Hello,

We are a start-up that tests soil for farm advisers. Measuring pH holds us up: a technician dips, waits and rinses all day. We want a benchtop pH analysis workstation with a small robot arm that does this alone. We expect to sell 60 a year to soil and water labs. The first ten should reach pilot labs before the spring sampling season, and we will want to change details once they report back.

One loading should hold at least 60 samples, measured six at a time. They come in 45 ml cups, 36 mm across and 52 mm high, filled to 10 mm under the rim. At least 20 mm of each electrode must be wet. The electrodes are standard 12 x 120 mm ones. Each is rinsed in clean water between samples, and none may stand in another's rinse water. Labs will fit other probes later, so the holder must carry 1 kg, and users must be able to teach new positions.

We have 900 x 700 mm of bench and 650 mm under a shelf. Two people must be able to place the machine, so 40 kg at most. Power is 230 V, 250 W at most. Water and waste canisters stand beside it, and a PC runs it over USB. Soil slurry and potassium chloride solution will get spilt, and whatever catches them should lift out by hand for washing. Pumps wear out, so they must be changeable from outside.

People load samples next to the arm. An emergency stop within reach must halt all motion, and nothing may sink when the power fails. An electrode that comes down on a forgotten lid must not break. The machine has to meet IEC 61010-1.

Building one should cost us no more than €8,000 at this volume. How and where it is made is up to you.

The designer's answer:

**Twelve columns from one post**

Six samples at a time means a bar of six electrodes and cups in rows of six. Sixty samples need ten columns; I take eleven, in racks of 3, 4 and 4, which gives 66 places. A twelfth column, at the left, is for rinsing. At 47 mm between the columns of a rack, the twelve spread over 560 mm. That settles a base of 800 x 600 mm, with the samples in front and the equipment behind.

The customer wants an arm that can be taught. With estimated masses of 1.6 kg for the upper link, 1.2 for the forearm, 0.9 for the head and the 1 kg payload, an articulated arm stretched to 344 mm would hold 11 N m against gravity at its shoulder, and need brakes on several joints. With upright hinges the bearings carry that weight and the motors only accelerate it. So I choose a SCARA arm.

Its vertical stroke could sit at the wrist. Then a slide hangs over open cups and six electrode leads flex at every dip. I lift the whole arm on a column at the back instead, where a shell covers rail and screw.

The links are 172 mm each. The rinsing column is the farthest: the wrist stands 307 mm aside and 149 mm ahead of the shoulder, 341 of the 344 mm available. The nearest cups fold the elbow to 129°, within its ±145°. The shoulder turns ±89°, and a pin stops it before 90°. Even there the 43.5 mm radius of the elbow end would reach only y = 74 + 43.5 = 117.5 mm, and the rear housings begin at 120.

**Force and torque, joint by joint**

The lift carries about 6.7 kg, or 66 N. A 12 x 5 mm ball screw and a 0.5 N m stepper are rated at 150 N and 80 mm/s. The screw would run back under load, so the motor has a 0.4 N m power-off brake. That holds 0.4 x 2π / 0.005 = 500 N. The stretched arm tips the carriage about the ball nut with some 15 N m; two size 15 rail blocks 66 mm apart take it as 230 N each, little for blocks rated in kilonewtons.

The shoulder swings about 0.33 kg m². Reaching 60°/s in 0.2 s takes 1.7 N m, and the drive is rated at 4. Here I pay for an 80:1 strain-wave unit, because its crossed-roller bearing takes the 11 N m of overhang within 17.5 mm of height and a cable passes through its middle.

The elbow needs 0.6 N m for 90°/s in the same time, and the wrist about 0.1. Toothed belts of 14.4:1 and 5.7:1 give rated torques of 2 and 0.5 N m for far less money than two more strain-wave units. Absolute ring encoders read both joints behind the belts, so belt stretch does not mislead the controller. An electrode has 3.5 mm of room all round in its well, which belts can hold. Two 25 x 37 x 7 mm bearings, 12 mm between centres, take the elbow's 4.5 N m as 375 N each.

**One cable through the arm**

The sleeve through the shoulder has a 6 mm bore, room for one 4 mm cable but not for a bundle of motor and encoder leads. So each link carries its own drive board under its root, and a single cable brings 24 V and data. One board design serves all four axes. The glass electrodes have very high resistance, so their amplifier board sits in the forearm, close to them. Drag chains in the column bend the cables at 25 mm, six times their diameter.

**Dipping and rinsing**

Raised, the electrode tips pass 19 mm above the wells and 22 mm above the cups. A 58 mm stroke puts them 36 mm below a cup's rim, so a cup filled to 10 mm under it wets 26 mm.

One shared rinsing bath would be simpler, but would mix six samples. I give each electrode its own well. Water enters through a 1 mm jet in the floor, rises past the electrode and leaves by a side port, then falls freely into an open trough. The trough holds 36 ml; six electrodes displace about 25 ml. A 250 ml/min drain pump outruns the 150 ml/min rinse pump. The last 40 mm of the dip run at 25 mm/s, so that the ports keep up.

Each electrode rests on the bar by its plug and is steadied by a spring plunger, so it slides up if it lands on something. The middle two can rise only 16 mm before their leads meet the wrist hub. Collars on their plugs therefore work crash switches that stop the lift.

The wells are 316 stainless steel because of the chloride. Racks have 304 tops and acetal floors. Under them lies one vacuum-formed PVC basin, whose cones seat each rack one way round only. Its forming tool is the only mould that has to be made for this machine.

**Built without waiting for tools**

A moulded housing loses: a €30,000 tool over the first 60 machines is €500 each, and it freezes a shape that the pilot labs will want changed. Folded 1.9 mm 5052 sheet, welded into one shell and powder coated, needs no tool of its own. It asks for plain bends, and for seams where a torch can reach.

The chassis is a 6.35 mm 6061 plate, laser-cut, with square tubes screwed on. It weighs 7 kg; in steel the same plate would weigh 20 and take the machine past 40 kg. Post, links and shoulder housing are milled from 6061, most of their pockets with a 6.5 mm corner radius. Shafts and wells are turned. Motors, reducer, rail, screw, belts, bearings, pumps, valve and power supply are bought.

**Assembly and service**

Beams, feet, manifold and the two equipment bulkheads go on the chassis, and the shell is lowered over them. Basin, tray and wells follow. The column is built on the bench, set on two dowels and bolted from above; then come upper link, forearm, wiring, bar and covers. The rear panel closes the back. The pan under the pumps slides in through a slot in it. Pumps and valve go in last, through a rear hatch, and come out the same way. The supply's mains terminals lie behind an earthed bulkhead, away from the electronics hatch.

**What the brief gets**

- Samples: met, 66 places, six at a time.
- Wetted length: met, 26 mm.
- Separate rinse water: met by layout; carry-over is to be tested.
- Payload of 1 kg: met for the drives, with 66 of 150 N at the lift and 1.7 of 4 N m at the shoulder. Whether the reducer's bearing may carry the 11 N m is to be confirmed with its maker before release; sag is to be tested.
- Teaching new positions: the joints allow it, but the wells have only 3 mm of reach to spare. A USB socket takes the PC; its software, teaching included, isn't in the model yet and must be ready before release.
- Canisters: two hose unions serve them, but the bench has only 84 mm left beside the machine; the customer must say where they stand.
- Space: met by the machine itself, 816 x 615 x 564 mm over stop button, hose tails and column. At its dipping positions the arm stays within that. Missed at full stretch with the bar in line: the arm then brings the depth to 733 mm, or sweeps 984 mm from side to side. So the controller keeps arm and bar over the bench and clear of the rear housings on every move, and refuses taught positions where it cannot.
- Mass: estimated at 35 kg, to be weighed.
- Power: met. Motors at rated current take 108 W, pumps and valve 15, fan and light 3.5, six boards 15. That is 142 W, or 167 from the mains at 85% efficiency, which leaves 83 for the brake.
- Washing by hand: met for racks, wells, tray, basin and, with room behind, the pan under the pumps. A closed rear panel would lock that pan in behind ten screws, so it slides out through a slot in the panel, where two thumb screws hold it. It needs 117 mm behind the panel, and the bench leaves 100 at most; if a wall stands there, two people must first move the machine. That is a miss, still open: the pan must be made in two parts or 17 mm shorter. The leads of both pans' sensors unplug, this one's once the pan is 100 mm out. Missed for the manifold with its trough and the pan under it, which are screwed down. They need thumb screws with heads that fit the 5 mm under the tray, and hose couplings that shut when pulled and fit the 44 mm between manifold and side beam. Both have still to be worked out; the model below has neither, and its release waits for them.
- Pumps changed from outside: met; 78 mm wide over their ears, they pass the 170 x 150 mm hatch.
- Stop and power failure: not sinking is met by calculation, as the brake holds 500 N against 66. The button's two contacts each drop a relay that cuts motors and pumps and closes the brake. The button is on the right side, 120 mm behind the front, within reach while loading. Stopping distance is to be tested; the hinges have no brakes, and if they coast too far, a stop must also short their motors.
- Electrode on a lid: to be tested, above all the middle two, whose switches act through firmware.
- IEC 61010-1: to be tested. The back of the mains inlet lies 36 mm beside the opening of the electronics hatch, where a hand could touch it, so an insulating boot covers its terminals.
- First ten by spring: only the basin waits for a mould; delivery times are to be confirmed.
- €8,000: not costed yet; quotes are needed before release. Belts on two joints, one drive board for four axes and a housing without moulds serve it.

Two points remain, and the second is open. The lift can go down 155 mm from its raised position, but this deck allows 66; a limit sensor cuts the drives there. And only the controller keeps the forearm off the rear housings when the elbow folds back. A hand could be caught there, or under the bar, where the lift and the 66 N it carries can press with 0.5 x 2π / 0.005 + 66 = 694 N before losses. So a fixed resistor on each drive board limits the motor's current, and firmware cannot raise it. Its value is to be set before release by measuring the force at both places; this may cost speed. Lifting 66 N takes at least as much from the motor, so the bar will still press with 132 N or more; if that is too much, it needs a guard or a counterbalance.

design.py (build123d, millimetres) builds the pieces and their assembly, and ends with product, the parts list, where each made piece names the folder of its shop programs. Part 1 of 5:

FILE: design.py
"""Benchtop pH analysis workstation: a four-axis SCARA arm on a lifting column dips six electrodes into racks of cups and rinses them in six wells."""
import math

from build123d import *


# ---- Materials
ALUMINIUM, BENT, STRONG, STEEL = "aluminium 6061-T6", "aluminium 5052-H32", "aluminium 7075-T6", "alloy steel 42CrMo4"
ACETAL, ACRYLIC, PVC = "acetal (POM)", "acrylic", "PVC"
STAINLESS, FREE_STAINLESS, WET_STAINLESS, SHEET_STEEL = "stainless steel 304", "stainless steel 303", "stainless steel 316", "steel DC01"

# ---- Standard sizes: ISO metric threads and screw heads
PITCH = {2.5: 0.45, 3: 0.5, 4: 0.7, 5: 0.8, 6: 1}
TAP_DRILL = {2.5: 2.05, 3: 2.5, 4: 3.3, 5: 4.2, 6: 5}
CLEAR = {2.5: 2.9, 3: 3.4, 4: 4.5, 5: 5.5, 6: 6.6}
CAP_HEAD = {2.5: (4.5, 2), 3: (5.5, 2.5), 4: (7, 3), 5: (8.5, 4), 6: (10, 5)}  # ISO 4762: head, key
BUTTON_HEAD = {3: (5.7, 1.65, 2), 4: (7.6, 2.2, 2.5)}  # ISO 7380: head, height, key
COUNTERBORE = {3: 6.35, 4: 7.9, 5: 9.5, 6: 11.1}
SUNK_HEAD = 2.24  # ISO 10642: head over thread
STANDOFF_D, PUMP_NUT_HOLE, CLINCH_HOLE, COLUMN_NUT_HOLE = 4.2, 4.2, 5.4, 8.7  # self-clinching M3 standoff, and M3, M4 and M6 nuts
RIVET_NUT_D, RIVET_NUT_HEAD, RIVET_NUT_L, RIVET_NUT_THREAD = 6, 9, 11, 6.5  # countersunk M4 rivet nut
LUG_SHEET, LOCK_WASHER_T = 0.8, 0.5  # M4 ring terminal, DIN 6798 washer
LEAD_IN, FIT, PRESS, PLASTIC_PRESS = 0.5, 0.04, 0.02, 0.08  # chamfer of seats; play of a pilot; interference of a pin, and of a plastic hub
K5, N7 = 0.005, 0.012  # interference of a bearing on its shaft and in its housing
CORNER = 6.5  # inside radius of milled pockets
EDGE_BREAK = 0.3  # on the cut edges of plates and panels that a hand meets, routed or brushed
UP, DOWN, FRONT, BACK, LEFT, RIGHT = (0, 0, 1), (0, 0, -1), (0, -1, 0), (0, 1, 0), (-1, 0, 0), (1, 0, 0)

# ---- Base and housing
WIDTH, DEPTH, FOOT_H = 800, 600, 75
SHEET, THIN, BEND_R, RELIEF, SEAM, CORNER_SEAM = 1.9, 1.52, 2, 1, 0.2, 0.4
BEND_OUT = BEND_R + SHEET
CHASSIS_T, CHASSIS_GAP, BEAM, BEAM_WALL = 6.35, 3, 31.75, 3.175
FLOOR_Z = FOOT_H + CHASSIS_T
DECK_Z = FLOOR_Z + BEAM + SHEET
RIM_X, RIM_Z = 355, 130
HOUSING_Y, WING_X, WING_Z, RECESS_Z, KEYHOLE_W = 120, 110, 360, 302, 76
REAR_Y = DEPTH / 2 - SHEET
REAR_FLANGE, PANEL_SCREW_DROP, WING_INNER_DROP = 22, 14, 72
FOOT_X, FOOT_Y, FOOT_STUD = 355, 245, 12
WHEEL_D, WHEEL_Z, WHEEL_H, WHEEL_FLUTES, WHEEL_FLUTE_D, FOOT_EDGE = 57, 33, 7, 12, 7, 1.5  # a foot's thumb wheel, and the blend on its ring
CROSS_BEAM_L, SIDE_BEAM_L, SIDE_BEAM_X = 660, 590, 381.5
CROSS_BEAM_YS = (-264, 102, REAR_Y - BEAM / 2)
CROSS_BEAM_HOLES, SIDE_BEAM_HOLES, PANEL_BEAM_HOLES = (-300, -100, 100, 300), (-270, -90, 90, 270), (-280, -80, 80, 280)
TRAY_SCREW_XS, TRAY_SCREW_OFFSET = (-240, 0, 240), 8
WING_NUT_XS, RECESS_NUT_X = (150, 360), 80
BAY_X0, BAY_X1, BAY_Y = 118, 342, 126  # openings of the deck inside the wings
LIGHT_L, LIGHT_H, LIGHT_T, LIGHT_X, LIGHT_Z, LIGHT_LAP = 235, 8, 2, 278.5, 214, 2
AIR_SENSOR_X, AIR_SENSOR_Y, AIR_SENSOR_PITCH, AIR_SENSOR_H = 263.5, -289, 40, 6
STOP_Y, STOP_THREAD, STOP_HEAD, STOP_NOTCH, STOP_ACCESS = -180, 16, 29, 32, 24  # 16 mm stop button in the right side, by the operator's hand
STOP_X, STOP_Z = SIDE_BEAM_X + BEAM / 2, FLOOR_Z + BEAM / 2

# ---- Tray, racks and wells
TRAY_W, TRAY_D, TRAY_T, TRAY_R, TRAY_Y = 680, 382, 6.35, 15, -83
SKIN_W, SKIN_D, SKIN_R, SKIN_LAP, TRAY_PEG_HOLE = 636, 366, 3, 3.5, 9
SKIN_Z = DECK_Z + TRAY_T + THIN
BASIN_W, BASIN_D, BASIN_H, BASIN_X, BASIN_Y, BASIN_GAP = 565, 333, 39, 23, -81, 1
BASIN_SHEET, BASIN_DRAFT, BASIN_R, BASIN_FILLET, BASIN_RAMP = 2, 3, 9, 2, 12  # the ramp at the front leads the racks back onto their cones
CONE_D, CONE_TIP, CONE_H = 24, 7, 15
ROWS, ROW_PITCH, ROW_Y, COLUMN_PITCH = 6, 52, -75, 47
RACKS = ((-176, 3), (-4.5, 4), (199.5, 4))  # centre, columns
RACK_D, RACK_MARGIN, RACK_HOLE, RACK_R, RACK_POST_IN = 308, 25.5, 38, 3, 8.5
RACK_FLOOR_T, RACK_FLOOR_D, RACK_POST_H, RACK_STUD, RACK_PIN_HOLE, CUP_SEAT_D, CUP_SINK = 4, 306, 35, 3, 25.5, 37, 2
RACK_Z = FLOOR_Z + THIN
RACK_TOP_Z = RACK_Z + RACK_FLOOR_T + RACK_POST_H
CUP_D, CUP_H, CUP_WALL = 36, 52, 0.8
WELL_X, WELL_D, WELL_H, WELL_MOUTH, WELL_PORT_Z = -290, 26, 17, 24, 10
WELL_BORE, WELL_MOUTH_DEPTH, WELL_MOUTH_R = 19, 9, 4.5
WELL_SEAT, WELL_NECK, WELL_NECK_L, WELL_TAIL, WELL_DEPTH, WELL_SUMP, WELL_JET, WELL_PORT = 12, 24, 9, 22, 36.5, -35, 1, 6
O_RING_BORE, O_RING_CORD, O_RING_GROOVE, O_RING_ROOT, O_RING_DROP, SOCKET_PLAY = 21.5, 1.5, 2, 21.7, 4.5, 0.1  # 20% squeeze
RISER_X, RISER_D, RISER_TOP, RISER_L = 19, 6, 8, 22  # from the well's axis; the elbow's tube
MANIFOLD_X0, MANIFOLD_X1, MANIFOLD_L, MANIFOLD_H, MANIFOLD_FLOOR, MANIFOLD_SCREW, MANIFOLD_SINK = -32, 27, 304, 30, 2.5, (4, 104), 3
GALLERY_X, GALLERY_Z, GALLERY_THREAD, GALLERY_PITCH, GALLERY_PLUG_L, THREAD_SPARE = -14, 11, 16, 1.5, 8, 3
CHANNEL_DEPTH, DRAIN_W, SPILLWAY_Y, SPILLWAY_DEPTH, MOAT_D, MOAT_DEPTH = 18, 9, -52, 3, 36, 2  # the trough holds 36 ml under its spillway; a dip displaces 24
SUPPLY_Y, BARB_BORE, BARB_THREAD_L, BARB_L, DRAIN_ELBOW_D, DRAIN_ELBOW_OUT = 0, 3, 10, 15, 10, 6
DRAIN_Z = MANIFOLD_H - CHANNEL_DEPTH + BARB_BORE / 2
PAN_H, PAN_WALL, PAN_X0, PAN_X1, PAN_Y0, PAN_Y1, PAN_BOSS, PAN_FOOT_R = 8, 2, -60, 30.5, -170, 158, 10, 25
PUMP_PAN_W, PUMP_PAN_D, PUMP_PAN_H, PUMP_PAN_FRONT, PAN_PEG_X, PAN_PEG_HOLE, PAN_PEG_DEPTH = 190, 112.6, 10, 11, 70, 4.3, 7
PAN_GAP, PAN_EAR_X, PAN_EAR_T, PAN_EAR_R, PAN_SCREW_X, PAN_SLOT_W = 0.5, 112, 4, 2, 106, 197  # ears outside the rear panel, and the slot that the pan slides through
LEAK_SIZE, LEAK_X, PUMP_LEAK_Y = (12, 30, 6), -39, 40
MANIFOLD_Z = SKIN_Z - WELL_SEAT + MOAT_DEPTH - MANIFOLD_H
WET_BAY_X = -335  # left edge of the deck's opening, through which the leak sensor is wiped dry

# ---- Column; y from its axis, z from the bench
COLUMN_Y, COLUMN_D, COLUMN_TOP, COLUMN_SLANT, COLUMN_HOLE = 183, 126, 553, 10, 133
COLUMN_BORE = COLUMN_D - 2 * SHEET
SLOT_W, SLOT_Z, SLOT_R, SLIT_W = 60, 212, 5, 3
HEAD_SCREW_Z, HEAD_SCREW_ANGLES, SHELL_SEAM = 538, (30, 75, 105, 150), 0.8
CABLE_WINDOW_ANGLE, CABLE_WINDOW_Z = 50, 166
PLATE_T, PLATE_SINK = 12, 6.5  # column foot, top plate and motor bracket
COLUMN_FOOT_D, SHELL_GROOVE, SHELL_GROOVE_DEPTH = 128.5, 2.6, 6  # the foot clears the middle cross beam wherever that sits on its screws
SHELL_Z = FLOOR_Z + PLATE_T - SHELL_GROOVE_DEPTH + 1
COLUMN_BOLTS, COLUMN_DOWELS = ((-42, -30), (42, -30), (-48, 22), (48, 22)), ((-50, -8), (50, -8))
POST_W, POST_T, POST_Y, POST_TOP, GROOVE = 63.5, 25.4, 23, 516, 1
POST_Z = FLOOR_Z + PLATE_T
POST_BOLT_X, POST_BOLT_DY, BRACKET_BOLT_X, POST_DOWEL_X, POST_DOWEL_OUT, POST_DOWEL_DEPTH = 21, 6.2, 25.4, 11, 7, 9
RAIL_W, RAIL_H, RAIL_L, RAIL_Z, RAIL_PITCH, RAIL_SINK = 15, 12.5, 300, 212, 60, 5.3  # EGR15U rail
BLOCK_W, BLOCK_L, BLOCK_H, BLOCK_HOLES, BLOCK_ZS = 34, 57, 24, 26, (408.5, 474.5)  # EGH15CA blocks
SCREW_Y, SCREW_D, SCREW_LEAD, JOURNAL_D, SCREW_END_D, SCREW_Z = -30, 12, 5, 8, 6, 223  # 1205 ball screw
NUT_D, NUT_L, NUT_FLANGE, NUT_FLATS, NUT_FLANGE_T, NUT_PCD, NUT_FLOAT = 24, 32, 40, 30, 8, 32, 0.5
BRIDGE_Z, BRIDGE_H, BRIDGE_LIP, BRIDGE_FRONT, BRIDGE_GAP_W, BRIDGE_GAP_Y = 243, 17, 3, -46, 41, -13
BRIDGE_RELIEF_W, BRIDGE_RELIEF_Y = 45, 4  # passes the carriage plate and the screws of its flag
RETAINER_T, LIFT_RETAINER_HOLES = 2.66, (32, 16)
MOTOR_Z, COUPLING_Z, COUPLING_D, COUPLING_L = 198, 211, 19, 25
STRIP_W, STRIP_T, STRIP_Y, STRIP_SCREW_X = 32, 4.76, -50, 8
HEAD_Z, HEAD_WALL, HEAD_DROP, HEAD_NOTCH_Z, HEAD_NOTCH_W, HEAD_NOTCH_R = 494, 2.5, 2, 504, 20, 4.1
HEAD_BOLT_X, HEAD_BOLT_Y, HEAD_BOLT_Z, TOP_PLATE_D = 10, -9, 536, 116
PLUG_W, PLUG_L, PLUG_T, PLUG_Y, PLUG_SPIGOT, PLUG_SINK = 58, 80, 5, -20, 44, 3
BUFFER_D, BUFFER_H, BUFFER_Y = 15, 10, -8
LIFT_SENSOR, LIFT_SENSOR_L, LIFT_SENSOR_X, LIFT_SENSOR_ZS, LIFT_SENSOR_HOLES = 8, 20, 24.5, (313, 504), 9
FLAG_Z0, FLAG_Z1, FLAG_Y0, FLAG_Y1, FLAG_TAB_Y, FLAG_TAB_H, FLAG_SCREW_ZS, FLAG_SETTING = 379, 503, 9, 21.5, -9, 36, (385.5, 408.5), 4
CHAIN_W, CHAIN_H, CHAIN_WALL, CHAIN_R, CHAIN_Y = 12, 9, 1.5, 25, -5
CHAIN_LOOP_Z, CHAIN_FIXED_Z, CHAIN_MOVING_Z, CHAIN_TAB, CHAIN_SCREW_YS = 367.5, 382, 458, 12, (-22, 32)
CHAIN_X = POST_W / 2 + CHAIN_WALL + CHAIN_W / 2
BUS_CLIP_Y, BUS_CLIP_ZS, HOME_CLIP_Y, HOME_CLIP_ZS = 44.5, (230, 345), 33, (200, 320, 450)
CARRIAGE_W, CARRIAGE_T, CARRIAGE_Z0, CARRIAGE_Z1, CARRIAGE_BOLT_X, CARRIAGE_BOLT_ZS = 36, 10, 377, 500.5, 25, (20, 36)
CARRIAGE_PIN, CARRIAGE_PIN_L, CARRIAGE_PIN_OUT, CARRIAGE_PIN_Z, DATUM_W, DATUM_H = 5, 12, 5, 8, 2.5, 3

# ---- Axes: ranges about their middles, and the pose
LIFT_UP, LIFT_DOWN = 5, 155
SHOULDER_RANGE, ELBOW_RANGE, WRIST_RANGE = 89, 145, 170  # the shoulder stops on its pin before the forearm's root can meet a wing
AHEAD, SHOULDER_POSE, ELBOW_POSE = 270, -46, -34
WRIST_POSE = -SHOULDER_POSE - ELBOW_POSE  # keeps the bar along the columns of cups
STOP_PIN, STOP_GROOVE, STOP_DEPTH, STOP_MARGIN = 4, 5, 4, 0.5
WELL_DIP, CUP_DIP = 64, 58  # strokes down from the pose: a running well rinses 37 of an electrode, a brim-full cup wets 36
WELL_APPROACH, WELL_SPEED = 24, 25  # from 24 down the electrodes enter the water at 25 mm/s, which the overflows keep up with

# ---- Motors
NEMA, NEMA_HOLES, NEMA_PILOT, NEMA_BOSS, MOTOR_SHAFT = 42, 31, 22, 2, 5  # NEMA 17 face
LIFT_MOTOR_L, BRAKE_L, SHOULDER_MOTOR_L, ELBOW_MOTOR_L = 60, 32, 24, 28
HOLLOW_SHAFT, HOLLOW_BORE, SLEEVE_D, SLEEVE_BORE, SLEEVE_HOLE, SLEEVE_COLLAR, SLEEVE_COLLAR_T = 12, 9, 8, 6, 8, 12, 3
KIT_H, KIT_RING_D, KIT_RING_H, KIT_RING_GAP, KIT_RING_LIP = 8, 22, 3, 0.5, 0.5  # dual encoder behind the shoulder motor: one ring on the rotor, one on the link's sleeve
FLAT_MOTOR_D, FLAT_MOTOR_L, FLAT_MOTOR_HOLES, FLAT_MOTOR_PILOT, FLAT_MOTOR_EAR = 36, 17.5, 43.8, 16, 4.5  # round NEMA 14 face
SOCKET_W, SOCKET_H, SOCKET_OUT, FLAT = 12, 7, 4, 0.5

# ---- Shoulder; z from the housing's underside
SHOULDER_Y, SHOULDER_Z, HUB_D, HUB_H, CAP_H = 74, 440, 83, 43, 11
REACH_OUT = COLUMN_Y - SHOULDER_Y
NECK_W, NECK_Y, NECK_FLARE, WINDOW_W, WINDOW_Y0, WINDOW_Y1, WINDOW_R = 56, 64, 12, 34, 44, 64, 6
HUB_WALL, HUB_FLOOR, HUB_BACK, CAP_WALL, CAP_CHANNEL, CAP_SCREWS = 3, 9, 31, 2, 6, ((-8, 37.5), (8, 37.5))
REDUCER_D, REDUCER_H, REDUCER_RING, REDUCER_OUT, REDUCER_WAVE, REDUCER_SINK = 70, 17.5, 12, 50, 36, 2  # size 14 flat strain-wave unit
REDUCER_PCD, OUTPUT_PCD, REDUCER_SCREWS, SHOULDER_RATIO = 64, 43, 8, 80
SHOULDER_STOP_R, SHOULDER_PIN_L, SHOULDER_PIN_OUT = 38.5, 18, 6

# ---- Links; x along each from its joint, z from its underside
LINK, LINK_W, LINK_EDGE, TIP_W = 172, 87, 1.5, 78
UPPER_Z, UPPER_H, FORE_Z, FORE_H = 386, 51, 347, 35
LINK_WALL, LID_T, LID_LEDGE, LID_GAP, LID_BOSS_D, LID_BOSS_H, BAY_START = 3, 2.5, 1.2, 0.15, 8, 6, 44
ROOT_X0, ROOT_X1, ROOT_W, ROOT_R, TUNNEL_X, TUNNEL_Y, TUNNEL_W = -27, 35, 68, 13, 52, 27, 14
COVER_D, COVER_X, COVER_SCREWS, ROOT_BOARD_X = 78, 56, ((-33, 0), (39.5, -12), (39.5, 12)), 4
UPPER_FLOOR, UPPER_ROOT, OUTPUT_SINK, REDUCER_GAP = 4, 33, 1.5, 1.5
BENCH_Y, BENCH_X0, BENCH_X1, BENCH_X2 = 23, 70, 108, 127
UPPER_LID_SCREW, FORE_LID_SCREW, LID_SCREW_GRIP = (101.5, 35), (98, 32.5), 20.5
UPPER_PILLAR_L, FORE_PILLAR_L = 13, 9  # the forearm's pillars leave the wrist motor's plate the whole travel of its slots
CLIP_X, CLIP_OUT, CLIP_Z, LEAD_CLIP_X, LEAD_Z, LEAD_LOOP = 132, 3.1, 45.4, 146, 27, 22
FORE_FLOOR, FORE_ROOT, FORE_BENCH_X0, FORE_BENCH_X1, FORE_BENCH_Y, FORE_BENCH_Z = 3, 27.5, 57.5, 125, 25.5, 12

# ---- Elbow and wrist drives
BEARINGS = {"6805": (25, 37, 7), "6804": (20, 32, 7), "696": (6, 15, 5), "688": (8, 16, 5), "708": (8, 22, 7)}
LOCKNUTS = {8: (16, 8, 11.5), 20: (32, 6, 26), 25: (38, 7, 32)}  # outside, height, face: M8 x 1, KM4, KM5
BELT_BACK, PITCH_LINE = {2: 0.6, 3: 1.2}, {2: 0.254, 3: 0.381}  # GT belts, by their pitch
STAGE_1, STAGE_2, WRIST_STAGE = (15, 60, 176, 2), (15, 54, 213, 3), (14, 80, 218, 2)  # teeth, teeth, belt length, pitch
NARROW_BELT, WIDE_BELT, STAGE_1_Z, STAGE_2_Z, WRIST_BELT_Z = 6, 9, 39.5, 25.5, 4.5
ELBOW_BOSS_D, ELBOW_LIP, SPACER_H, ELBOW_BORE, ELBOW_TOP, ELBOW_RETAINER_PCD = 54, 2, 5, 16, 39.5, 46
FLANGE_D, ELBOW_FLANGE_T, FLANGE_GAP, FLANGE_PCD, FLANGE_SCREWS, ELBOW_STOP_R = 56, 6, 0.5, 40, 6, 22.5
COLLAR_D, BUSH_D, ELBOW_PIN_L, ELBOW_PIN_DOWN, ELBOW_PIN_FLOAT = 80, 20, 14, 4, 1
COUNTER_SEAT_Z, COUNTER_EAR_T, COUNTER_BOSS_D, COUNTER_LIP, COUNTER_SCREW_Y, TENSION = 18.5, 5, 21, 1.5, 28, 4
COUNTER_SPACER_BORE, COUNTER_SPACER_RIM, COUNTER_SPACER_HUB, COUNTER_SPACER_RELIEF = 12.4, 11.8, 8, 1
ELBOW_PLATE_XS, ELBOW_PLATE_Y, WRIST_PLATE_Y = (75, 86), 28, 31.5
KEY, KEY_L, KEY_DEPTH, ELBOW_KEY_Z, WRIST_KEY_Z = 3, 8, 1.8, 26.5, 6.8  # sized for the hollow shafts' walls; the pulleys are bored and broached to suit
RING_D, RING_BORE, RING_H, RING_SPIGOT, ELBOW_NUT_SINK = 56, 42, 4, 1, 3  # magnetic ring of a joint encoder, centred on its pulley
READER_R, READER_L, READER_W, READER_H, READER_HOLES, READER_DROP = 33.5, 10, 22, 10, 16, 4.5  # its read head, 0.5 from the ring
WRIST_BORE, WRIST_TOP, WRIST_PILOT, WRIST_PILOT_H, WRIST_PCD, WRIST_STOP_R = 12, 19, 40, 1.5, 59, 24
SEAL_SHAFT, SEAL_BORE, SEAL_D, SEAL_H = 23.5, 25.5, 36, 5.5  # seat of a V-22A ring

# ---- Head; z from the forearm's underside
WRIST_D, WRIST_H, WRIST_FLANGE_T, WRIST_BOSS_D, WRIST_BOSS_H = 70, 22, 5, 24, 6.5
BAR_W, BAR_H, BAR_L, BAR_X, BAR_TOP = 20, 30, 296, 17, -68
STEM_D, STEM_BORE, STEM_Y, STEM_SINK, LUG_T, LUG_MARGIN, PROBE_SCREW_DROP = 8, 4.3, 19, 1.5, 10, 7, 20
PROBE_D, PROBE_L, PROBE_HOLE, PROBE_CAP_D, PROBE_CAP_H, PROBE_STUB_D, PROBE_STUB_H = 12, 120, 12.2, 13, 16, 3, 14  # standard 12 x 120 electrode
PROBE_HEAD_D, PROBE_HEAD_H = 10, 9  # its screw head for the lead
PLUNGER_L = 9  # M4 spring plunger
SWITCH_SIZE, SWITCH_Y, SWITCH_LEVER_L, SWITCH_LEAD_Y, SWITCH_BED, TRIP_D, TRIP_H = (5.3, 13, 6.5), 9.5, 8.5, -5, (6, 37, 8), 19, 2.5  # crash switches of the two electrodes under the wrist

# ---- Boards and equipment
BOARD_T, BOARD_R, BOARD_HOLE, BOARD_INSET = 1.6, 3, 3.2, 4
DRIVE_BOARD, PH_BOARD, CONTROL_BOARD = (54, 54), (36, 68), (150, 100)
DRIVE_PLUGS = {"bus in": (-12, 0), "bus out": (8, 22), "motor": (7, -22), "home": (-11, -22)}
PH_PLUGS = {"bus": (-13.5, 17.5), "thermistors": (-4.5, -30.3), **{f"probe {i + 1}": (13.5, 8.4 * (i - 2.5)) for i in range(ROWS)}}
CONTROL_PLUGS = {"supply": (-50, 42), "stop": (-22, 44), "fan": (2, 44), "light": (20, 44), "rinse": (69, 30), "drain": (69, 15), "valve": (69, 0), "brake": (69, -15),
                 "arm bus": (-45, -44), "base bus": (-22, -44), "usb": (5, -44), "limit": (20, -44), "air": (33, -44), "well leak": (46, -44), "pump leak": (59, -44), "release": (24, -22)}
PH_BOARD_X, ROOT_STANDOFF, WALL_STANDOFF = 75, 6, 8
BULKHEAD_W, BULKHEAD_H, BULKHEAD_SIDE, BULKHEAD_FOOT, BULKHEAD_SCREW_XS, BULKHEAD_SCREW_Y = 210, 245, 20, 52, (-90, 0, 90), 44
BULKHEAD_X, ELECTRIC_Y, PUMP_Y = 230, 165, 185
SUPPLY_SIZE, SUPPLY_Z, SUPPLY_HOLES = (115, 30, 215), 122.5, (50, 150)
CONTROL_Z, DRIVE_X, DRIVE_Z = 180, 45, 85
PUMP_X, PUMP_Z, PUMP_HEAD, PUMP_HEAD_H, PUMP_MOTOR_D, PUMP_MOTOR_L, PUMP_HOLES, PUMP_PORTS = 42, 185, 54, 28, 32, 50, 66, 20
VALVE_AT, VALVE_SIZE, VALVE_HOLES, HOSE_WINDOW_AT, HOSE_WINDOW = (PUMP_X + PUMP_PORTS / 2, 105), (30, 28, 40), 42, (0, 58), (150, 22)
EAR_W, EAR_T = 12, 3  # flanges of pumps and valve
INLET_AT, INLET_SIZE, INLET_HOLES, INLET_FLANGE = (350, 175), (28, 48), 40, 3  # IEC C14 inlet module
BOOT_END, BOOT_L, BOOT_WALL, BOOT_HOLES = 62, 35, 1.5, ((-8, 12), (8, 12), (0, -12))  # insulating boot over its terminals
FAN_AT, FAN, FAN_T, FAN_HOLES = (357, 285), 60, 15, 50
USB_AT, USB_THREAD, EARTH_XS, EARTH_Z = (160, 130), 20, (325, 300, 275, 250), 128
RELEASE_AT, RELEASE_THREAD, RELEASE_L = (357, 230), 12, 18  # 12 mm push button
UNION_ATS, UNION_THREAD = [(side * PUMP_X + PUMP_PORTS / 2 - BULKHEAD_X, 137) for side in (1, -1)], 10
HATCH_ATS, HATCH, HATCH_LAP, HATCH_SCREW_OUT = ((-230, 240), (215, 240)), (170, 150), 15, 8
VENT, VENT_PITCH, VENT_ROWS, VENT_DROP, EDGE_STRIP_L = (70, 4), 9, 7, 35, 196
CHASSIS_EARTH, WING_EARTH, CHASSIS_WINDOW = (305, 240), (290, WING_Z - PANEL_SCREW_DROP), (130, 160)


def centres(small, large, length, pitch):
    """Centre distance at which a stock belt is taut."""
    free = length - (small + large) * pitch / 2
    return (free + math.sqrt(free ** 2 - 2 * ((large - small) * pitch / math.pi) ** 2)) / 4


def tip_radius(teeth, pitch):
    return teeth * pitch / (2 * math.pi) - PITCH_LINE[pitch]


def polar(radius, angle):
    return radius * math.cos(math.radians(angle)), radius * math.sin(math.radians(angle))


def ring_of(diameter, count, start=0):
    return [polar(diameter / 2, start + 360 * i / count) for i in range(count)]


def corners(width, height, x=0, y=0):
    return [(x + i * width / 2, y + j * height / 2) for i in (-1, 1) for j in (-1, 1)]


def both(x, y):
    return [(x, -y), (x, y)]


def shifted(spots, x=0, y=0):
    return [(u + x, v + y) for u, v in spots]


def board_holes(size, x=0, y=0):
    return corners(size[0] - 2 * BOARD_INSET, size[1] - 2 * BOARD_INSET, x, y)


def rack_size(columns):
    return (columns - 1) * COLUMN_PITCH + 2 * RACK_MARGIN, RACK_D


def rack_places(columns, x=0, y=0):
    return [(x + (i - (columns - 1) / 2) * COLUMN_PITCH, y + row) for i in range(columns) for row in ROW_YS]


def rack_pins(columns, x=0, y=0):
    """Between the cups, and unequally far from the ends: a rack seats one way round only."""
    return [(x + columns % 2 * COLUMN_PITCH / 2, y + rows * ROW_PITCH) for rows in (-2, 1)]


def rack_posts(columns, x=0, y=0):
    return corners(rack_size(columns)[0] - 2 * RACK_POST_IN, 4 * ROW_PITCH, x, y)


# ---- Places that follow from the sizes
ROW_YS = [(i - (ROWS - 1) / 2) * ROW_PITCH for i in range(ROWS)]
RACK_PINS = [spot for x, columns in RACKS for spot in rack_pins(columns, x, ROW_Y)]
CUPS = rack_places(RACKS[0][1], RACKS[0][0], ROW_Y) + rack_places(RACKS[1][1], RACKS[1][0], ROW_Y) + [rack_places(RACKS[2][1], RACKS[2][0], ROW_Y)[ROWS - 1]]
WELLS = [(WELL_X, ROW_Y + y) for y in ROW_YS]
RISERS = [(x + RISER_X, y) for x, y in WELLS]
FEET = corners(2 * FOOT_X, 2 * FOOT_Y)
BEAM_SCREWS = [(x, y) for y in CROSS_BEAM_YS for x in CROSS_BEAM_HOLES] + [(side * SIDE_BEAM_X, y) for side in (-1, 1) for y in SIDE_BEAM_HOLES]
TRAY_SCREWS = [(x, y) for x in TRAY_SCREW_XS for y in (CROSS_BEAM_YS[0] + TRAY_SCREW_OFFSET, CROSS_BEAM_YS[1] - TRAY_SCREW_OFFSET)]
BULKHEAD_SCREWS = [(x0 + x, y0 + BULKHEAD_SCREW_Y) for x0, y0 in ((BULKHEAD_X, ELECTRIC_Y), (-BULKHEAD_X, PUMP_Y)) for x in BULKHEAD_SCREW_XS]
AIR_SENSOR_SCREWS = [(AIR_SENSOR_X + side * AIR_SENSOR_PITCH / 2, AIR_SENSOR_Y) for side in (-1, 1)]
MANIFOLD_SCREWS = both(*MANIFOLD_SCREW)
PAN_PEGS = [(side * PAN_PEG_X, PUMP_PAN_H / 2) for side in (-1, 1)]
PAN_SCREWS = [(side * PAN_SCREW_X - BULKHEAD_X, FLOOR_Z + BEAM + PUMP_PAN_H / 2) for side in (-1, 1)]
HATCH_HOLES = corners(HATCH[0] + 2 * HATCH_SCREW_OUT, HATCH[1] - 2 * HATCH_LAP)
HATCH_SCREWS = [spot for x, z in HATCH_ATS for spot in shifted(HATCH_HOLES, x, z)]
EARTH_ATS = [(x, EARTH_Z) for x in EARTH_XS]
WING_NUTS = [(side * x, WING_Z - PANEL_SCREW_DROP) for side in (-1, 1) for x in WING_NUT_XS]
RECESS_NUTS = [(side * RECESS_NUT_X, RECESS_Z - PANEL_SCREW_DROP) for side in (-1, 1)]
PANEL_SCREWS, BEAM_NUTS = WING_NUTS + RECESS_NUTS, [(x, FLOOR_Z + BEAM / 2) for x in PANEL_BEAM_HOLES]
FAN_SCREWS = corners(FAN_HOLES, FAN_HOLES, *FAN_AT)
INLET_SCREWS = [(INLET_AT[0] + side * INLET_HOLES / 2, INLET_AT[1]) for side in (-1, 1)]
WALL_STANDOFFS = board_holes(CONTROL_BOARD, 0, CONTROL_Z) + board_holes(DRIVE_BOARD, -DRIVE_X, DRIVE_Z) + board_holes(DRIVE_BOARD, DRIVE_X, DRIVE_Z)
PUMP_SCREWS = [(x + side * PUMP_HOLES / 2, PUMP_Z) for x in (-PUMP_X, PUMP_X) for side in (-1, 1)] + [(VALVE_AT[0] + side * VALVE_HOLES / 2, VALVE_AT[1]) for side in (-1, 1)]
POST_MID = POST_Y + POST_T / 2
POST_BOLTS = corners(2 * POST_BOLT_X, 2 * POST_BOLT_DY, 0, POST_MID)
TOP_BOLTS = [(side * POST_BOLT_X, POST_MID) for side in (-1, 1)]
POST_DOWELS = [(side * POST_DOWEL_X, POST_MID) for side in (-1, 1)]
HEAD_BOLTS = [(side * HEAD_BOLT_X, HEAD_BOLT_Y) for side in (-1, 1)]
BRACKET_BOLTS = [(side * BRACKET_BOLT_X, z) for z in (BRIDGE_Z + BRIDGE_H / 2, MOTOR_Z + PLATE_T / 2) for side in (-1, 1)]
RAIL_SCREWS = [(0, RAIL_Z + RAIL_PITCH * (i + 0.5)) for i in range(RAIL_L // RAIL_PITCH)]
RAIL_Y = POST_Y + GROOVE
CARRIAGE_Y = RAIL_Y - BLOCK_H
BLOCK_SCREWS = [spot for z in BLOCK_ZS for spot in corners(BLOCK_HOLES, BLOCK_HOLES, 0, z)]
CARRIAGE_BOLTS = [(side * CARRIAGE_BOLT_X, z) for side in (-1, 1) for z in CARRIAGE_BOLT_ZS]
CARRIAGE_PINS = [(side * CARRIAGE_BOLT_X, CARRIAGE_PIN_Z) for side in (-1, 1)]
FLAG_SCREWS = [(CARRIAGE_Y - CARRIAGE_T / 2, z) for z in FLAG_SCREW_ZS]
NUT_SCREWS = [polar(NUT_PCD / 2, angle) for angle in (30, 150, 210, 330)]
STRIP_SCREWS = [(side * STRIP_SCREW_X, z + PLATE_T / 2) for z in (MOTOR_Z, POST_TOP) for side in (-1, 1)]
LIFT_SENSOR_SCREWS = [(LIFT_SENSOR_X, z + side * LIFT_SENSOR_HOLES / 2) for z in LIFT_SENSOR_ZS for side in (-1, 1)]
CHAIN_SCREWS = ((CHAIN_SCREW_YS[0], CHAIN_MOVING_Z - CHAIN_TAB / 2), (CHAIN_SCREW_YS[1], CHAIN_FIXED_Z - CHAIN_TAB / 2))
NEMA_SCREWS = corners(NEMA_HOLES, NEMA_HOLES)
CARRIAGE_PIN_DEPTH = CARRIAGE_PIN_L - CARRIAGE_PIN_OUT + 1
HOUSING_BACK = REACH_OUT + CARRIAGE_Y - CARRIAGE_T
NUT_Y = REACH_OUT + SCREW_Y
OUTPUT_Z = SHOULDER_Z + REDUCER_SINK - REDUCER_H - UPPER_Z
COUNTER_X = LINK - centres(*STAGE_2)
ELBOW_MOTOR_X = COUNTER_X - centres(*STAGE_1)
WRIST_MOTOR_X = LINK - centres(*WRIST_STAGE)
ELBOW_MOTOR_Z = UPPER_FLOOR + ELBOW_MOTOR_L + 0.5
ELBOW_BEARING_ZS = (ELBOW_LIP, ELBOW_LIP + BEARINGS["6805"][2] + SPACER_H)
ELBOW_BOSS_Z = ELBOW_BEARING_ZS[1] + BEARINGS["6805"][2]
COUNTER_TOP, PULLEY_SEAT_Z = COUNTER_SEAT_Z + COUNTER_EAR_T, STAGE_2_Z - 1.2
COUNTER_BEARING_ZS = (COUNTER_TOP - 2 * BEARINGS["696"][2] - SPACER_H, COUNTER_TOP - BEARINGS["696"][2])
WRIST_BEARING_ZS = (WRIST_PILOT_H - 2 * BEARINGS["6804"][2], WRIST_PILOT_H - BEARINGS["6804"][2])
ELBOW_RING_Z, WRIST_RING_Z = STAGE_2_Z + WIDE_BELT + 0.5, WRIST_BELT_Z + NARROW_BELT + 1
ELBOW_NUT_Z, WRIST_NUT_Z = ELBOW_RING_Z - ELBOW_NUT_SINK, WRIST_RING_Z + RING_SPIGOT
ELBOW_READER_Z, WRIST_READER_Z = ELBOW_RING_Z - READER_DROP, WRIST_RING_Z - READER_DROP
ELBOW_READER_SCREWS, WRIST_READER_SCREWS = both(LINK + READER_R + 2, READER_HOLES / 2), both(LINK - READER_R - 2, READER_HOLES / 2)
ELBOW_PLATE_SCREWS = [spot for x in ELBOW_PLATE_XS for spot in both(x, ELBOW_PLATE_Y)]
LINK_GAP = UPPER_Z - FORE_Z - FORE_H
FLANGE_SINK = ELBOW_FLANGE_T + FLANGE_GAP - LINK_GAP
WRIST_FLANGE_Z = -WRIST_H - FLANGE_GAP - WRIST_FLANGE_T
STEM_L = WRIST_FLANGE_Z - BAR_TOP + STEM_SINK

BULKHEAD = Location((BULKHEAD_X, ELECTRIC_Y, FLOOR_Z))
PUMP_WALL = Location((-BULKHEAD_X, PUMP_Y, FLOOR_Z))
COLUMN = Location((0, COLUMN_Y, 0))
LIFT_AXIS = Location((0, COLUMN_Y + SCREW_Y, 0))
HEAD_TOP = Plane((0, 0, COLUMN_TOP - HEAD_DROP), x_dir=RIGHT, z_dir=(0, *polar(1, 90 + COLUMN_SLANT)))
SHOULDER = Location((0, SHOULDER_Y, SHOULDER_Z))
UPPER = Location((0, SHOULDER_Y, UPPER_Z), (0, 0, AHEAD + SHOULDER_POSE))
ELBOW = UPPER * Location((LINK, 0, 0), (0, 0, ELBOW_POSE))
FORE = ELBOW * Location((0, 0, FORE_Z - UPPER_Z))
HEAD = FORE * Location((LINK, 0, 0), (0, 0, WRIST_POSE - AHEAD))


# ---- Features that many pieces share
def level(z):
    return Plane.XY.offset(z)


def wall(y):
    """Upright plane at y with sketch coordinates x, z; its normal points to the front."""
    return Plane.XZ.offset(-y)


def on_z(spots, z, out=UP):
    return [Plane((x, y, z), x_dir=RIGHT, z_dir=out).location for x, y in spots]


def on_y(spots, y, out=FRONT):
    return [Plane((x, y, z), x_dir=(-out[1], 0, 0), z_dir=out).location for x, z in spots]


def on_x(spots, x, out=RIGHT):
    return [Plane((x, y, z), x_dir=(0, out[0], 0), z_dir=out).location for y, z in spots]


def radial(angles, diameter, z):
    return [Plane((*polar(diameter / 2, angle), z), x_dir=UP, z_dir=(*polar(1, angle), 0)).location for angle in angles]


def turned(*outline):
    """Solid of revolution from (diameter, z) corners."""
    with BuildPart() as body:
        with BuildSketch(Plane.XZ):
            with BuildLine():
                Polyline(*[(d / 2, z) for d, z in outline], close=True)
            make_face()
        revolve(axis=Axis.Z)
    return body.part


def plain(d, depth):
    return turned((0, 0), (d, 0), (d, -depth), (0, -depth))


def seat(d, depth):
    """Bore with a lead-in."""
    return turned((0, 0), (d + 2 * LEAD_IN, 0), (d, -LEAD_IN), (d, -depth), (0, -depth))


def drilled(d, depth):
    return turned((0, 0), (d, 0), (d, -depth), (0, -depth - 0.3 * d))


def tapped(m, depth):
    """Blind thread; the tap drill goes two pitches further."""
    core, floor = TAP_DRILL[m], depth + 2 * PITCH[m]
    return turned((0, 0), (m, 0), (m, -depth), (core, -depth), (core, -floor), (0, -floor - 0.3 * core))


def counterbored(m, sink, depth):
    return turned((0, 0), (COUNTERBORE[m], 0), (COUNTERBORE[m], -sink), (CLEAR[m], -sink), (CLEAR[m], -depth), (0, -depth))


def sunk_hole(d, head, depth):
    return turned((0, 0), (head, 0), (d, (d - head) / 2), (d, -depth), (0, -depth))


def countersunk(m, depth):
    return sunk_hole(CLEAR[m], SUNK_HEAD * m, depth)


def holes(cutter, places):
    with Locations(*places):
        add(cutter, mode=Mode.SUBTRACT)


def span(x0, x1, y0, y1, radius=0, mode=Mode.ADD):
    """Rectangle between its edges."""
    with Locations(((x0 + x1) / 2, (y0 + y1) / 2)):
        if radius:
            RectangleRounded(abs(x1 - x0), abs(y1 - y0), radius, mode=mode)
        else:
            Rectangle(abs(x1 - x0), abs(y1 - y0), mode=mode)


def rounds(spots, d, mode=Mode.SUBTRACT):
    with Locations(*spots):
        Circle(d / 2, mode=mode)


def round_corners(sketch, radius, outer=True):
    """Fillets the sketch's outer corners, or else its re-entrant ones."""
    face, chosen = sketch.face(), []
    for corner in face.outer_wire().vertices():
        here = Vector(corner)
        ways = [edge % 0 if (edge @ 0 - here).length < 1e-4 else -(edge % 1) for edge in face.edges() if min((edge @ 0 - here).length, (edge @ 1 - here).length) < 1e-4]
        if len(ways) == 2 and ways[0].dot(ways[1]) > -0.999 and face.is_inside(here + (ways[0] + ways[1]).normalized() * 0.05) == outer:
            chosen.append(corner)
    if chosen:
        fillet(chosen, radius)


def cut_edges(sheet):
    """Where the faces of a folded sheet meet its cut."""
    sides = {}
    for face in sheet.faces():
        for edge in face.edges():
            sides.setdefault(edge, []).append(face.normal_at(edge @ 0.5))
    return [edge for edge, normals in sides.items() if abs(normals[0].dot(normals[-1])) < 0.1 and abs(edge.length - SHEET) > 0.01]


def break_edges(faces, keep=0):
    """Brushed round on the cut edges of a sheet's faces; holes of diameter keep stay square."""
    fillet([edge for face in faces for wire in face.wires() if abs(wire.length / math.pi - keep) > 0.1 for edge in wire.edges()], EDGE_BREAK)


def hull(near, far, length):
    """Two circles on the x axis and their tangents."""
    angle = math.degrees(math.acos((near - far) / length))
    (x0, y0), (x1, y1) = polar(near, angle), polar(far, angle)
    with BuildSketch() as outline:
        with BuildLine():
            ThreePointArc((x0, y0), (-near, 0), (x0, -y0))
            Line((x0, -y0), (length + x1, -y1))
            ThreePointArc((length + x1, -y1), (length + far, 0), (length + x1, y1))
            Line((length + x1, y1), (x0, y0))
        make_face()
    return outline.sketch


def stop_groove(radius, middle, swing, width=STOP_GROOVE):
    """Arc groove in which a stop pin runs."""
    first, last, half = middle - swing - STOP_MARGIN, middle + swing + STOP_MARGIN, width / 2
    with BuildSketch() as groove:
        with BuildLine():
            outer = ThreePointArc(*[polar(radius + half, angle) for angle in (first, middle, last)])
            inner = ThreePointArc(*[polar(radius - half, angle) for angle in (last, middle, first)])
            TangentArc(outer @ 1, inner @ 0, tangent=outer % 1)
            TangentArc(inner @ 1, outer @ 0, tangent=inner % 1)
        make_face()
    return groove.sketch


def folded(plane, path, thickness=SHEET):
    """Section of a sheet with square bends; path runs along one face, with the metal on its left."""
    points = [Vector(*point) for point in path]
    lefts = [Vector(a.Y - b.Y, b.X - a.X).normalized() * thickness for a, b in zip(points, points[1:])]
    other = [points[0] + lefts[0], *(p + a + b for p, a, b in zip(points[1:], lefts, lefts[1:])), points[-1] + lefts[-1]]
    with BuildSketch(plane) as section:
        with BuildLine():
            Polyline(*points, *other[::-1], close=True)
        make_face()
        for k, (a, b) in enumerate(zip(lefts, lefts[1:]), 1):
            inside, outside = (other[k], points[k]) if a.cross(b).Z > 0 else (points[k], other[k])
            fillet(section.vertices().sort_by_distance(outside)[0], BEND_R + thickness)
            fillet(section.vertices().sort_by_distance(inside)[0], BEND_R)
    return section.sketch


# ---- Base
def make_chassis():
    with BuildPart() as chassis:
        with BuildSketch():
            RectangleRounded(WIDTH - 2 * CHASSIS_GAP, DEPTH - 2 * CHASSIS_GAP, 3)
            with Locations(*[(x, ROW_Y) for x, _ in RACKS]):
                RectangleRounded(*CHASSIS_WINDOW, 15, mode=Mode.SUBTRACT)
            rounds(FEET, FOOT_STUD + 1)
            rounds(TRAY_SCREWS, 5)
            rounds(BEAM_SCREWS + shifted(MANIFOLD_SCREWS, WELL_X, ROW_Y) + BULKHEAD_SCREWS + AIR_SENSOR_SCREWS + [CHASSIS_EARTH], 4)
            rounds(shifted(COLUMN_BOLTS, y=COLUMN_Y), COLUMN_NUT_HOLE)
            rounds(shifted(COLUMN_DOWELS, y=COLUMN_Y), 6 - PRESS)
        extrude(amount=CHASSIS_T)
    return chassis.part


def beam(length, xs):
    """Square tube, screwed down through its lower wall; the key goes in through the upper one."""
    with BuildPart() as tube:
        with BuildSketch(Plane.YZ):
            Rectangle(BEAM, BEAM)
            Rectangle(BEAM - 2 * BEAM_WALL, BEAM - 2 * BEAM_WALL, mode=Mode.SUBTRACT)
        extrude(amount=length / 2, both=True)
        holes(counterbored(4, BEAM / 2, BEAM), on_z([(x, 0) for x in xs], BEAM / 2))
    return tube.part


def make_cross_beam():
    with BuildPart() as cross:
        add(beam(CROSS_BEAM_L, CROSS_BEAM_HOLES))
        holes(plain(CLEAR[5], BEAM), on_z([(x, TRAY_SCREW_OFFSET) for x in TRAY_SCREW_XS], BEAM / 2))
        holes(sunk_hole(RIVET_NUT_D + 0.1, RIVET_NUT_HEAD, BEAM_WALL), on_y([(x, 0) for x in PANEL_BEAM_HOLES], BEAM / 2, BACK))
    return cross.part


def make_side_beam():
    """The right one carries the stop button, whose nut goes in through the inner wall."""
    with BuildPart() as side:
        add(beam(SIDE_BEAM_L, SIDE_BEAM_HOLES))
        holes(plain(STOP_THREAD + 0.5, BEAM_WALL), on_y([(STOP_Y, 0)], -BEAM / 2))
        holes(plain(STOP_ACCESS, BEAM_WALL), on_y([(STOP_Y, 0)], BEAM / 2, BACK))
    return side.part


DECK_PATH = [(WIDTH / 2, FOOT_H), (WIDTH / 2, RIM_Z), (RIM_X, RIM_Z), (RIM_X, DECK_Z), (-RIM_X, DECK_Z), (-RIM_X, RIM_Z), (-WIDTH / 2, RIM_Z), (-WIDTH / 2, FOOT_H)]


def base_outline():
    """The base from the front: deck and two raised rims."""
    with BuildSketch() as outline:
        with BuildLine():
            Polyline(*DECK_PATH, close=True)
        make_face()
        fillet(outline.vertices().group_by(Axis.Y)[-1], BEND_OUT)
        fillet([v for v in outline.vertices() if abs(v.Y - DECK_Z) < 1e-4], BEND_R)
    return outline.sketch


def make_deck():
    with BuildPart() as deck:
        extrude(folded(Plane.XZ, DECK_PATH), amount=REAR_Y, both=True)
        with BuildSketch(level(DECK_Z)):
            span(WET_BAY_X, BASIN_X + BASIN_W / 2 + BASIN_GAP, BASIN_Y - BASIN_D / 2 - BASIN_GAP, BASIN_Y + BASIN_D / 2 + BASIN_GAP, 2)
            for side in (-1, 1):
                span(side * BAY_X0, side * BAY_X1, BAY_Y, DEPTH, 5)
            rounds([(0, COLUMN_Y)], COLUMN_HOLE, Mode.ADD)
            rounds(TRAY_SCREWS, CLEAR[6], Mode.ADD)
        extrude(amount=-SHEET, mode=Mode.SUBTRACT)
        with BuildSketch(Plane.YZ.offset(WIDTH / 2)), Locations((STOP_Y, FOOT_H)):  # notch round the stop button
            SlotCenterToCenter(2 * (STOP_Z - FOOT_H), STOP_NOTCH, rotation=90)
        extrude(amount=-SHEET, mode=Mode.SUBTRACT)
    return deck.part


def make_front_plate():
    with BuildPart() as plate:
        with BuildSketch(Plane.XZ):
            add(base_outline())
        extrude(amount=SHEET)
    return plate.part


def wing(lit, brushed):
    """Right-hand wing: a top with four flanges; the front flange laps the sides."""
    inset, under = BEND_OUT + RELIEF, WING_Z - BEND_OUT - RELIEF  # the corners' seams and reliefs are welded up with the shell; left open here
    inner_z, outer_z = WING_Z - WING_INNER_DROP, RIM_Z - 0.5
    with BuildPart() as cover:
        extrude(folded(Plane.YZ.offset(WING_X + inset), [(REAR_Y, WING_Z - REAR_FLANGE), (REAR_Y, WING_Z), (HOUSING_Y, WING_Z), (HOUSING_Y, under)]), amount=WIDTH / 2 - WING_X - 2 * inset, dir=RIGHT)
        extrude(folded(wall(HOUSING_Y + inset), [(WIDTH / 2, outer_z), (WIDTH / 2, WING_Z), (WING_X, WING_Z), (WING_X, inner_z)]), amount=REAR_Y - HOUSING_Y - 2 * inset, dir=BACK)
        with BuildSketch(wall(HOUSING_Y)):
            span(WING_X, WIDTH / 2, DECK_Z, under)
            add(base_outline(), mode=Mode.SUBTRACT)
            span(WIDTH / 2 - BEND_OUT, WIDTH / 2, DECK_Z, RIM_Z, mode=Mode.SUBTRACT)
            if lit:
                with Locations((LIGHT_X, LIGHT_Z)):
                    SlotOverall(LIGHT_L - 2 * LIGHT_LAP, LIGHT_H - 2 * LIGHT_LAP, mode=Mode.SUBTRACT)
        extrude(amount=-SHEET)
        for x, z in ((WING_X, inner_z), (WIDTH / 2 - SHEET, outer_z)):
            with BuildSketch(Plane.YZ.offset(x)):
                span(HOUSING_Y + SHEET + CORNER_SEAM, REAR_Y, z, under)
            extrude(amount=SHEET)
        if brushed:
            fillet(cut_edges(cover.part), EDGE_BREAK)
        holes(plain(CLINCH_HOLE, SHEET), on_y(WING_NUTS[2:], REAR_Y, BACK))
    return cover.part


def make_right_wing(brushed=True):
    with BuildPart() as cover:
        add(wing(lit=True, brushed=brushed))
        holes(plain(4, SHEET), on_y([WING_EARTH], REAR_Y, BACK))  # earth stud
    return cover.part


def make_left_wing(brushed=True):
    with BuildPart() as cover:
        add(wing(lit=False, brushed=brushed))
        mirror(about=Plane.YZ, mode=Mode.REPLACE)
    return cover.part

def make_recess_panel():
    with BuildPart() as panel:
        extrude(folded(Plane.YZ, [(REAR_Y, RECESS_Z - REAR_FLANGE), (REAR_Y, RECESS_Z), (HOUSING_Y, RECESS_Z), (HOUSING_Y, DECK_Z)]), amount=WING_X - SEAM / 2, both=True)
        with BuildSketch(level(RECESS_Z)):
            rounds([(0, COLUMN_Y)], COLUMN_HOLE, Mode.ADD)
            span(-KEYHOLE_W / 2, KEYHOLE_W / 2, 0, COLUMN_Y)
        extrude(amount=-RECESS_Z, mode=Mode.SUBTRACT)
        holes(plain(CLINCH_HOLE, SHEET), on_y(RECESS_NUTS, REAR_Y, BACK))
    return panel.part


def make_rear_panel():
    """Stays on with its hoses and leads; pumps and boards are reached through its two hatches."""
    with BuildPart() as panel:
        with BuildSketch(Plane.XZ) as outline:
            span(-WIDTH / 2, WIDTH / 2, FOOT_H, WING_Z)
            span(-WING_X, WING_X, RECESS_Z, WING_Z, mode=Mode.SUBTRACT)
            round_corners(outline, BEND_OUT)
            rounds(PANEL_SCREWS + BEAM_NUTS, CLEAR[5])
            rounds(FAN_SCREWS, CLEAR[4])
            rounds(INLET_SCREWS, CLEAR[3])
            rounds(HATCH_SCREWS + PAN_SCREWS, CLINCH_HOLE)
            rounds([USB_AT], USB_THREAD + 0.5)
            rounds([RELEASE_AT], RELEASE_THREAD + 0.5)
            rounds(UNION_ATS, UNION_THREAD + 0.5)
            rounds(EARTH_ATS, 4)
            with Locations(INLET_AT):
                RectangleRounded(*INLET_SIZE, 2, mode=Mode.SUBTRACT)
            with Locations((-BULKHEAD_X, FLOOR_Z + BEAM + PUMP_PAN_H / 2)):  # slot of the pump pan
                RectangleRounded(PAN_SLOT_W, PUMP_PAN_H + 2 * PAN_GAP, 1, mode=Mode.SUBTRACT)
            with Locations(*HATCH_ATS):
                RectangleRounded(*HATCH, 8, mode=Mode.SUBTRACT)
            for row in range(-3, 4):
                rise = row * (VENT[1] + 3)
                with Locations((FAN_AT[0], FAN_AT[1] + rise)):
                    SlotOverall(2 * math.floor(math.sqrt((FAN / 2 - 2) ** 2 - rise ** 2)), VENT[1], mode=Mode.SUBTRACT)
        extrude(amount=SHEET)
    return panel.part


def make_service_cover():
    with BuildPart() as cover:
        with BuildSketch(Plane.XZ):
            RectangleRounded(HATCH[0] + 2 * HATCH_LAP, HATCH[1] + 2 * HATCH_LAP, 5)
            rounds(HATCH_HOLES, CLEAR[4])
            with Locations((0, -VENT_DROP)), GridLocations(0, VENT_PITCH, 1, VENT_ROWS):
                SlotOverall(*VENT, mode=Mode.SUBTRACT)
        extrude(amount=THIN)
    return cover.part


def make_light_strip():
    with BuildPart() as strip:
        with BuildSketch():
            Rectangle(LIGHT_L, LIGHT_H)
        extrude(amount=LIGHT_T)
    return strip.part


def bulkhead():
    """Upright wall with a foot and two stiffening flanges."""
    half, inset = BULKHEAD_W / 2, BEND_OUT + RELIEF
    with BuildPart() as upright:
        extrude(folded(Plane.YZ, [(0, BULKHEAD_H), (0, 0), (BULKHEAD_FOOT, 0)]), amount=half - inset, both=True)
        extrude(folded(level(inset), [(-half, BULKHEAD_SIDE), (-half, 0), (half, 0), (half, BULKHEAD_SIDE)]), amount=BULKHEAD_H - inset, dir=UP)
        holes(plain(CLEAR[4], SHEET), on_z([(x, BULKHEAD_SCREW_Y) for x in BULKHEAD_SCREW_XS], SHEET))
    return upright.part


def make_electric_bulkhead():
    """Screens the supply's mains terminals from the hatch. With the rear panel off and its foot unscrewed it tilts back and comes out, supply and all."""
    with BuildPart() as upright:
        add(bulkhead())
        holes(plain(STANDOFF_D, SHEET), on_y(WALL_STANDOFFS, 0))
        holes(plain(CLEAR[4], SHEET), on_y(corners(*SUPPLY_HOLES, 0, SUPPLY_Z), 0))
    return upright.part


def make_pump_bulkhead():
    """Pumps and valve are screwed to its clinch nuts through the hatch."""
    with BuildPart() as upright:
        add(bulkhead())
        with BuildSketch(Plane.XZ):
            rounds([(-PUMP_X, PUMP_Z), (PUMP_X, PUMP_Z)], PUMP_MOTOR_D + 1, Mode.ADD)
            rounds(PUMP_SCREWS, PUMP_NUT_HOLE, Mode.ADD)
            rounds(shifted(PAN_PEGS, y=BEAM), STANDOFF_D, Mode.ADD)
            with Locations(HOSE_WINDOW_AT):
                SlotOverall(*HOSE_WINDOW)
        extrude(amount=-SHEET, mode=Mode.SUBTRACT)
    return upright.part


# ---- Tray, racks and wells
def basin_form(inset):
    """What the basin's outer face, or one that far inside it, encloses."""
    draft, slope = BASIN_H * math.tan(math.radians(BASIN_DRAFT)), (CONE_D - CONE_TIP) / (2 * CONE_H)
    under = THIN - inset
    with BuildPart() as form:
        for z in (inset, BASIN_H):
            share = 1 - z / BASIN_H
            x, y = BASIN_W / 2 - inset - share * draft, BASIN_D / 2 - inset - share * draft
            with BuildSketch(level(z)):
                span(-x, x, share * BASIN_RAMP - y, y, BASIN_R - inset)
        loft(ruled=True)
        fillet(form.edges().group_by(Axis.Z)[0], BASIN_FILLET + under)
        shrink = 2 * under * (math.hypot(1, slope) - slope)
        with BuildPart(mode=Mode.PRIVATE) as cone:
            add(turned((0, inset - 1), (2 * CONE_D, inset - 1), (2 * CONE_D, inset), (CONE_D - shrink, inset), (CONE_TIP - shrink, inset + CONE_H), (0, inset + CONE_H)))
            fillet(cone.edges().filter_by(GeomType.CIRCLE).sort_by(SortBy.RADIUS)[1], BASIN_FILLET + under)
            fillet(cone.edges().filter_by(GeomType.CIRCLE).sort_by(Axis.Z)[-1], BASIN_FILLET + inset)
        holes(cone.part, on_z(shifted(RACK_PINS, -BASIN_X, -BASIN_Y), 0))
    return form.part


def make_basin():
    """Seamless pan under the racks, which its cones centre; it lifts out for washing."""
    with BuildPart() as basin:
        add(basin_form(0))
        add(basin_form(THIN), mode=Mode.SUBTRACT)
    return basin.part


def make_tray():
    """Lies on the deck, located by the heads of the deck's screws, and lifts off once the wells are pulled."""
    with BuildPart() as tray:
        with BuildSketch():
            with Locations((0, TRAY_Y)):
                RectangleRounded(TRAY_W, TRAY_D, TRAY_R)
            with Locations((BASIN_X, BASIN_Y)):
                RectangleRounded(BASIN_W + 2 * BASIN_GAP, BASIN_D + 2 * BASIN_GAP, 2, mode=Mode.SUBTRACT)
            with Locations(*WELLS):
                add(hull(WELL_D / 2 + 1, RISER_D / 2 + 1, RISER_X), mode=Mode.SUBTRACT)
            rounds(TRAY_SCREWS, TRAY_PEG_HOLE)
        extrude(amount=TRAY_T)
    return tray.part


def make_tray_skin():
    with BuildPart() as skin:
        with BuildSketch():
            with Locations((0, TRAY_Y)):
                RectangleRounded(SKIN_W, SKIN_D, SKIN_R)
            with Locations((BASIN_X, BASIN_Y)):
                RectangleRounded(BASIN_W - 2 * SKIN_LAP, BASIN_D - 2 * SKIN_LAP, BASIN_R - SKIN_LAP, mode=Mode.SUBTRACT)
            rounds(WELLS, WELL_D + 1.6)
            rounds(RISERS, RISER_D + 1.6)
        extrude(amount=THIN)
        break_edges(skin.faces().sort_by(Axis.Z)[-1:])
    return skin.part


def make_rack_top(columns=4):
    with BuildPart() as top:
        with BuildSketch():
            RectangleRounded(*rack_size(columns), RACK_R)
            rounds(rack_places(columns), RACK_HOLE)
            rounds(rack_posts(columns), RACK_STUD)
        extrude(amount=THIN)
        break_edges(top.faces().filter_by(Plane.XY), keep=RACK_STUD)
    return top.part


def make_narrow_rack_top():
    return make_rack_top(RACKS[0][1])


def make_rack_floor(columns=4):
    with BuildPart() as floor:
        with BuildSketch():
            RectangleRounded(rack_size(columns)[0], RACK_FLOOR_D, RACK_R)
        extrude(amount=RACK_FLOOR_T)
        holes(seat(CUP_SEAT_D, CUP_SINK), on_z(rack_places(columns), RACK_FLOOR_T))
        holes(sunk_hole(RACK_PIN_HOLE, RACK_PIN_HOLE + 2, RACK_FLOOR_T), on_z(rack_pins(columns), 0, DOWN))
        holes(countersunk(3, RACK_FLOOR_T), on_z(rack_posts(columns), 0, DOWN))
    return floor.part


def make_narrow_rack_floor():
    return make_rack_floor(RACKS[0][1])


def well_body():
    groove, neck = -WELL_SEAT - O_RING_DROP - O_RING_GROOVE / 2, -WELL_SEAT - WELL_NECK_L
    return turned((WELL_JET, -WELL_DEPTH), (WELL_TAIL - 1, -WELL_DEPTH), (WELL_TAIL, LEAD_IN - WELL_DEPTH), (WELL_TAIL, neck - 1), (WELL_NECK, neck),
                  (WELL_NECK, groove), (O_RING_ROOT, groove), (O_RING_ROOT, groove + O_RING_GROOVE), (WELL_NECK, groove + O_RING_GROOVE), (WELL_NECK, -WELL_SEAT),
                  (WELL_D, -WELL_SEAT), (WELL_D, WELL_H - 0.2), (WELL_D - 0.4, WELL_H), (WELL_BORE + 4, WELL_H), (WELL_BORE, WELL_H - 2), (WELL_BORE, WELL_SUMP), (WELL_JET, WELL_SUMP))


def well_mouth():
    """Round but for the pad that the port's thread needs."""
    with BuildSketch(level(WELL_H)) as mouth:
        Circle(WELL_MOUTH / 2)
        span(WELL_BORE / 2, WELL_D, -WELL_D, WELL_D, mode=Mode.SUBTRACT)
        fillet(mouth.vertices(), WELL_MOUTH_R)
    return mouth.sketch


def make_well():
    """Fresh water rises from the metering jet in its floor, past the electrode, and runs over into the side port. The wide mouth holds what a dip displaces until the port has passed it."""
    with BuildPart() as well:
        add(well_body())
        holes(plain(WELL_PORT, WELL_D / 2), on_x([(0, WELL_PORT_Z)], WELL_D / 2))
        extrude(well_mouth(), amount=WELL_MOUTH_DEPTH, dir=DOWN, mode=Mode.SUBTRACT)
    return well.part


def gallery_ends():
    return on_y([(GALLERY_X, GALLERY_Z)], -MANIFOLD_L / 2) + on_y([(GALLERY_X, GALLERY_Z)], MANIFOLD_L / 2, BACK)


def supply_port():
    return on_x([(SUPPLY_Y, GALLERY_Z)], MANIFOLD_X0, LEFT)[0]
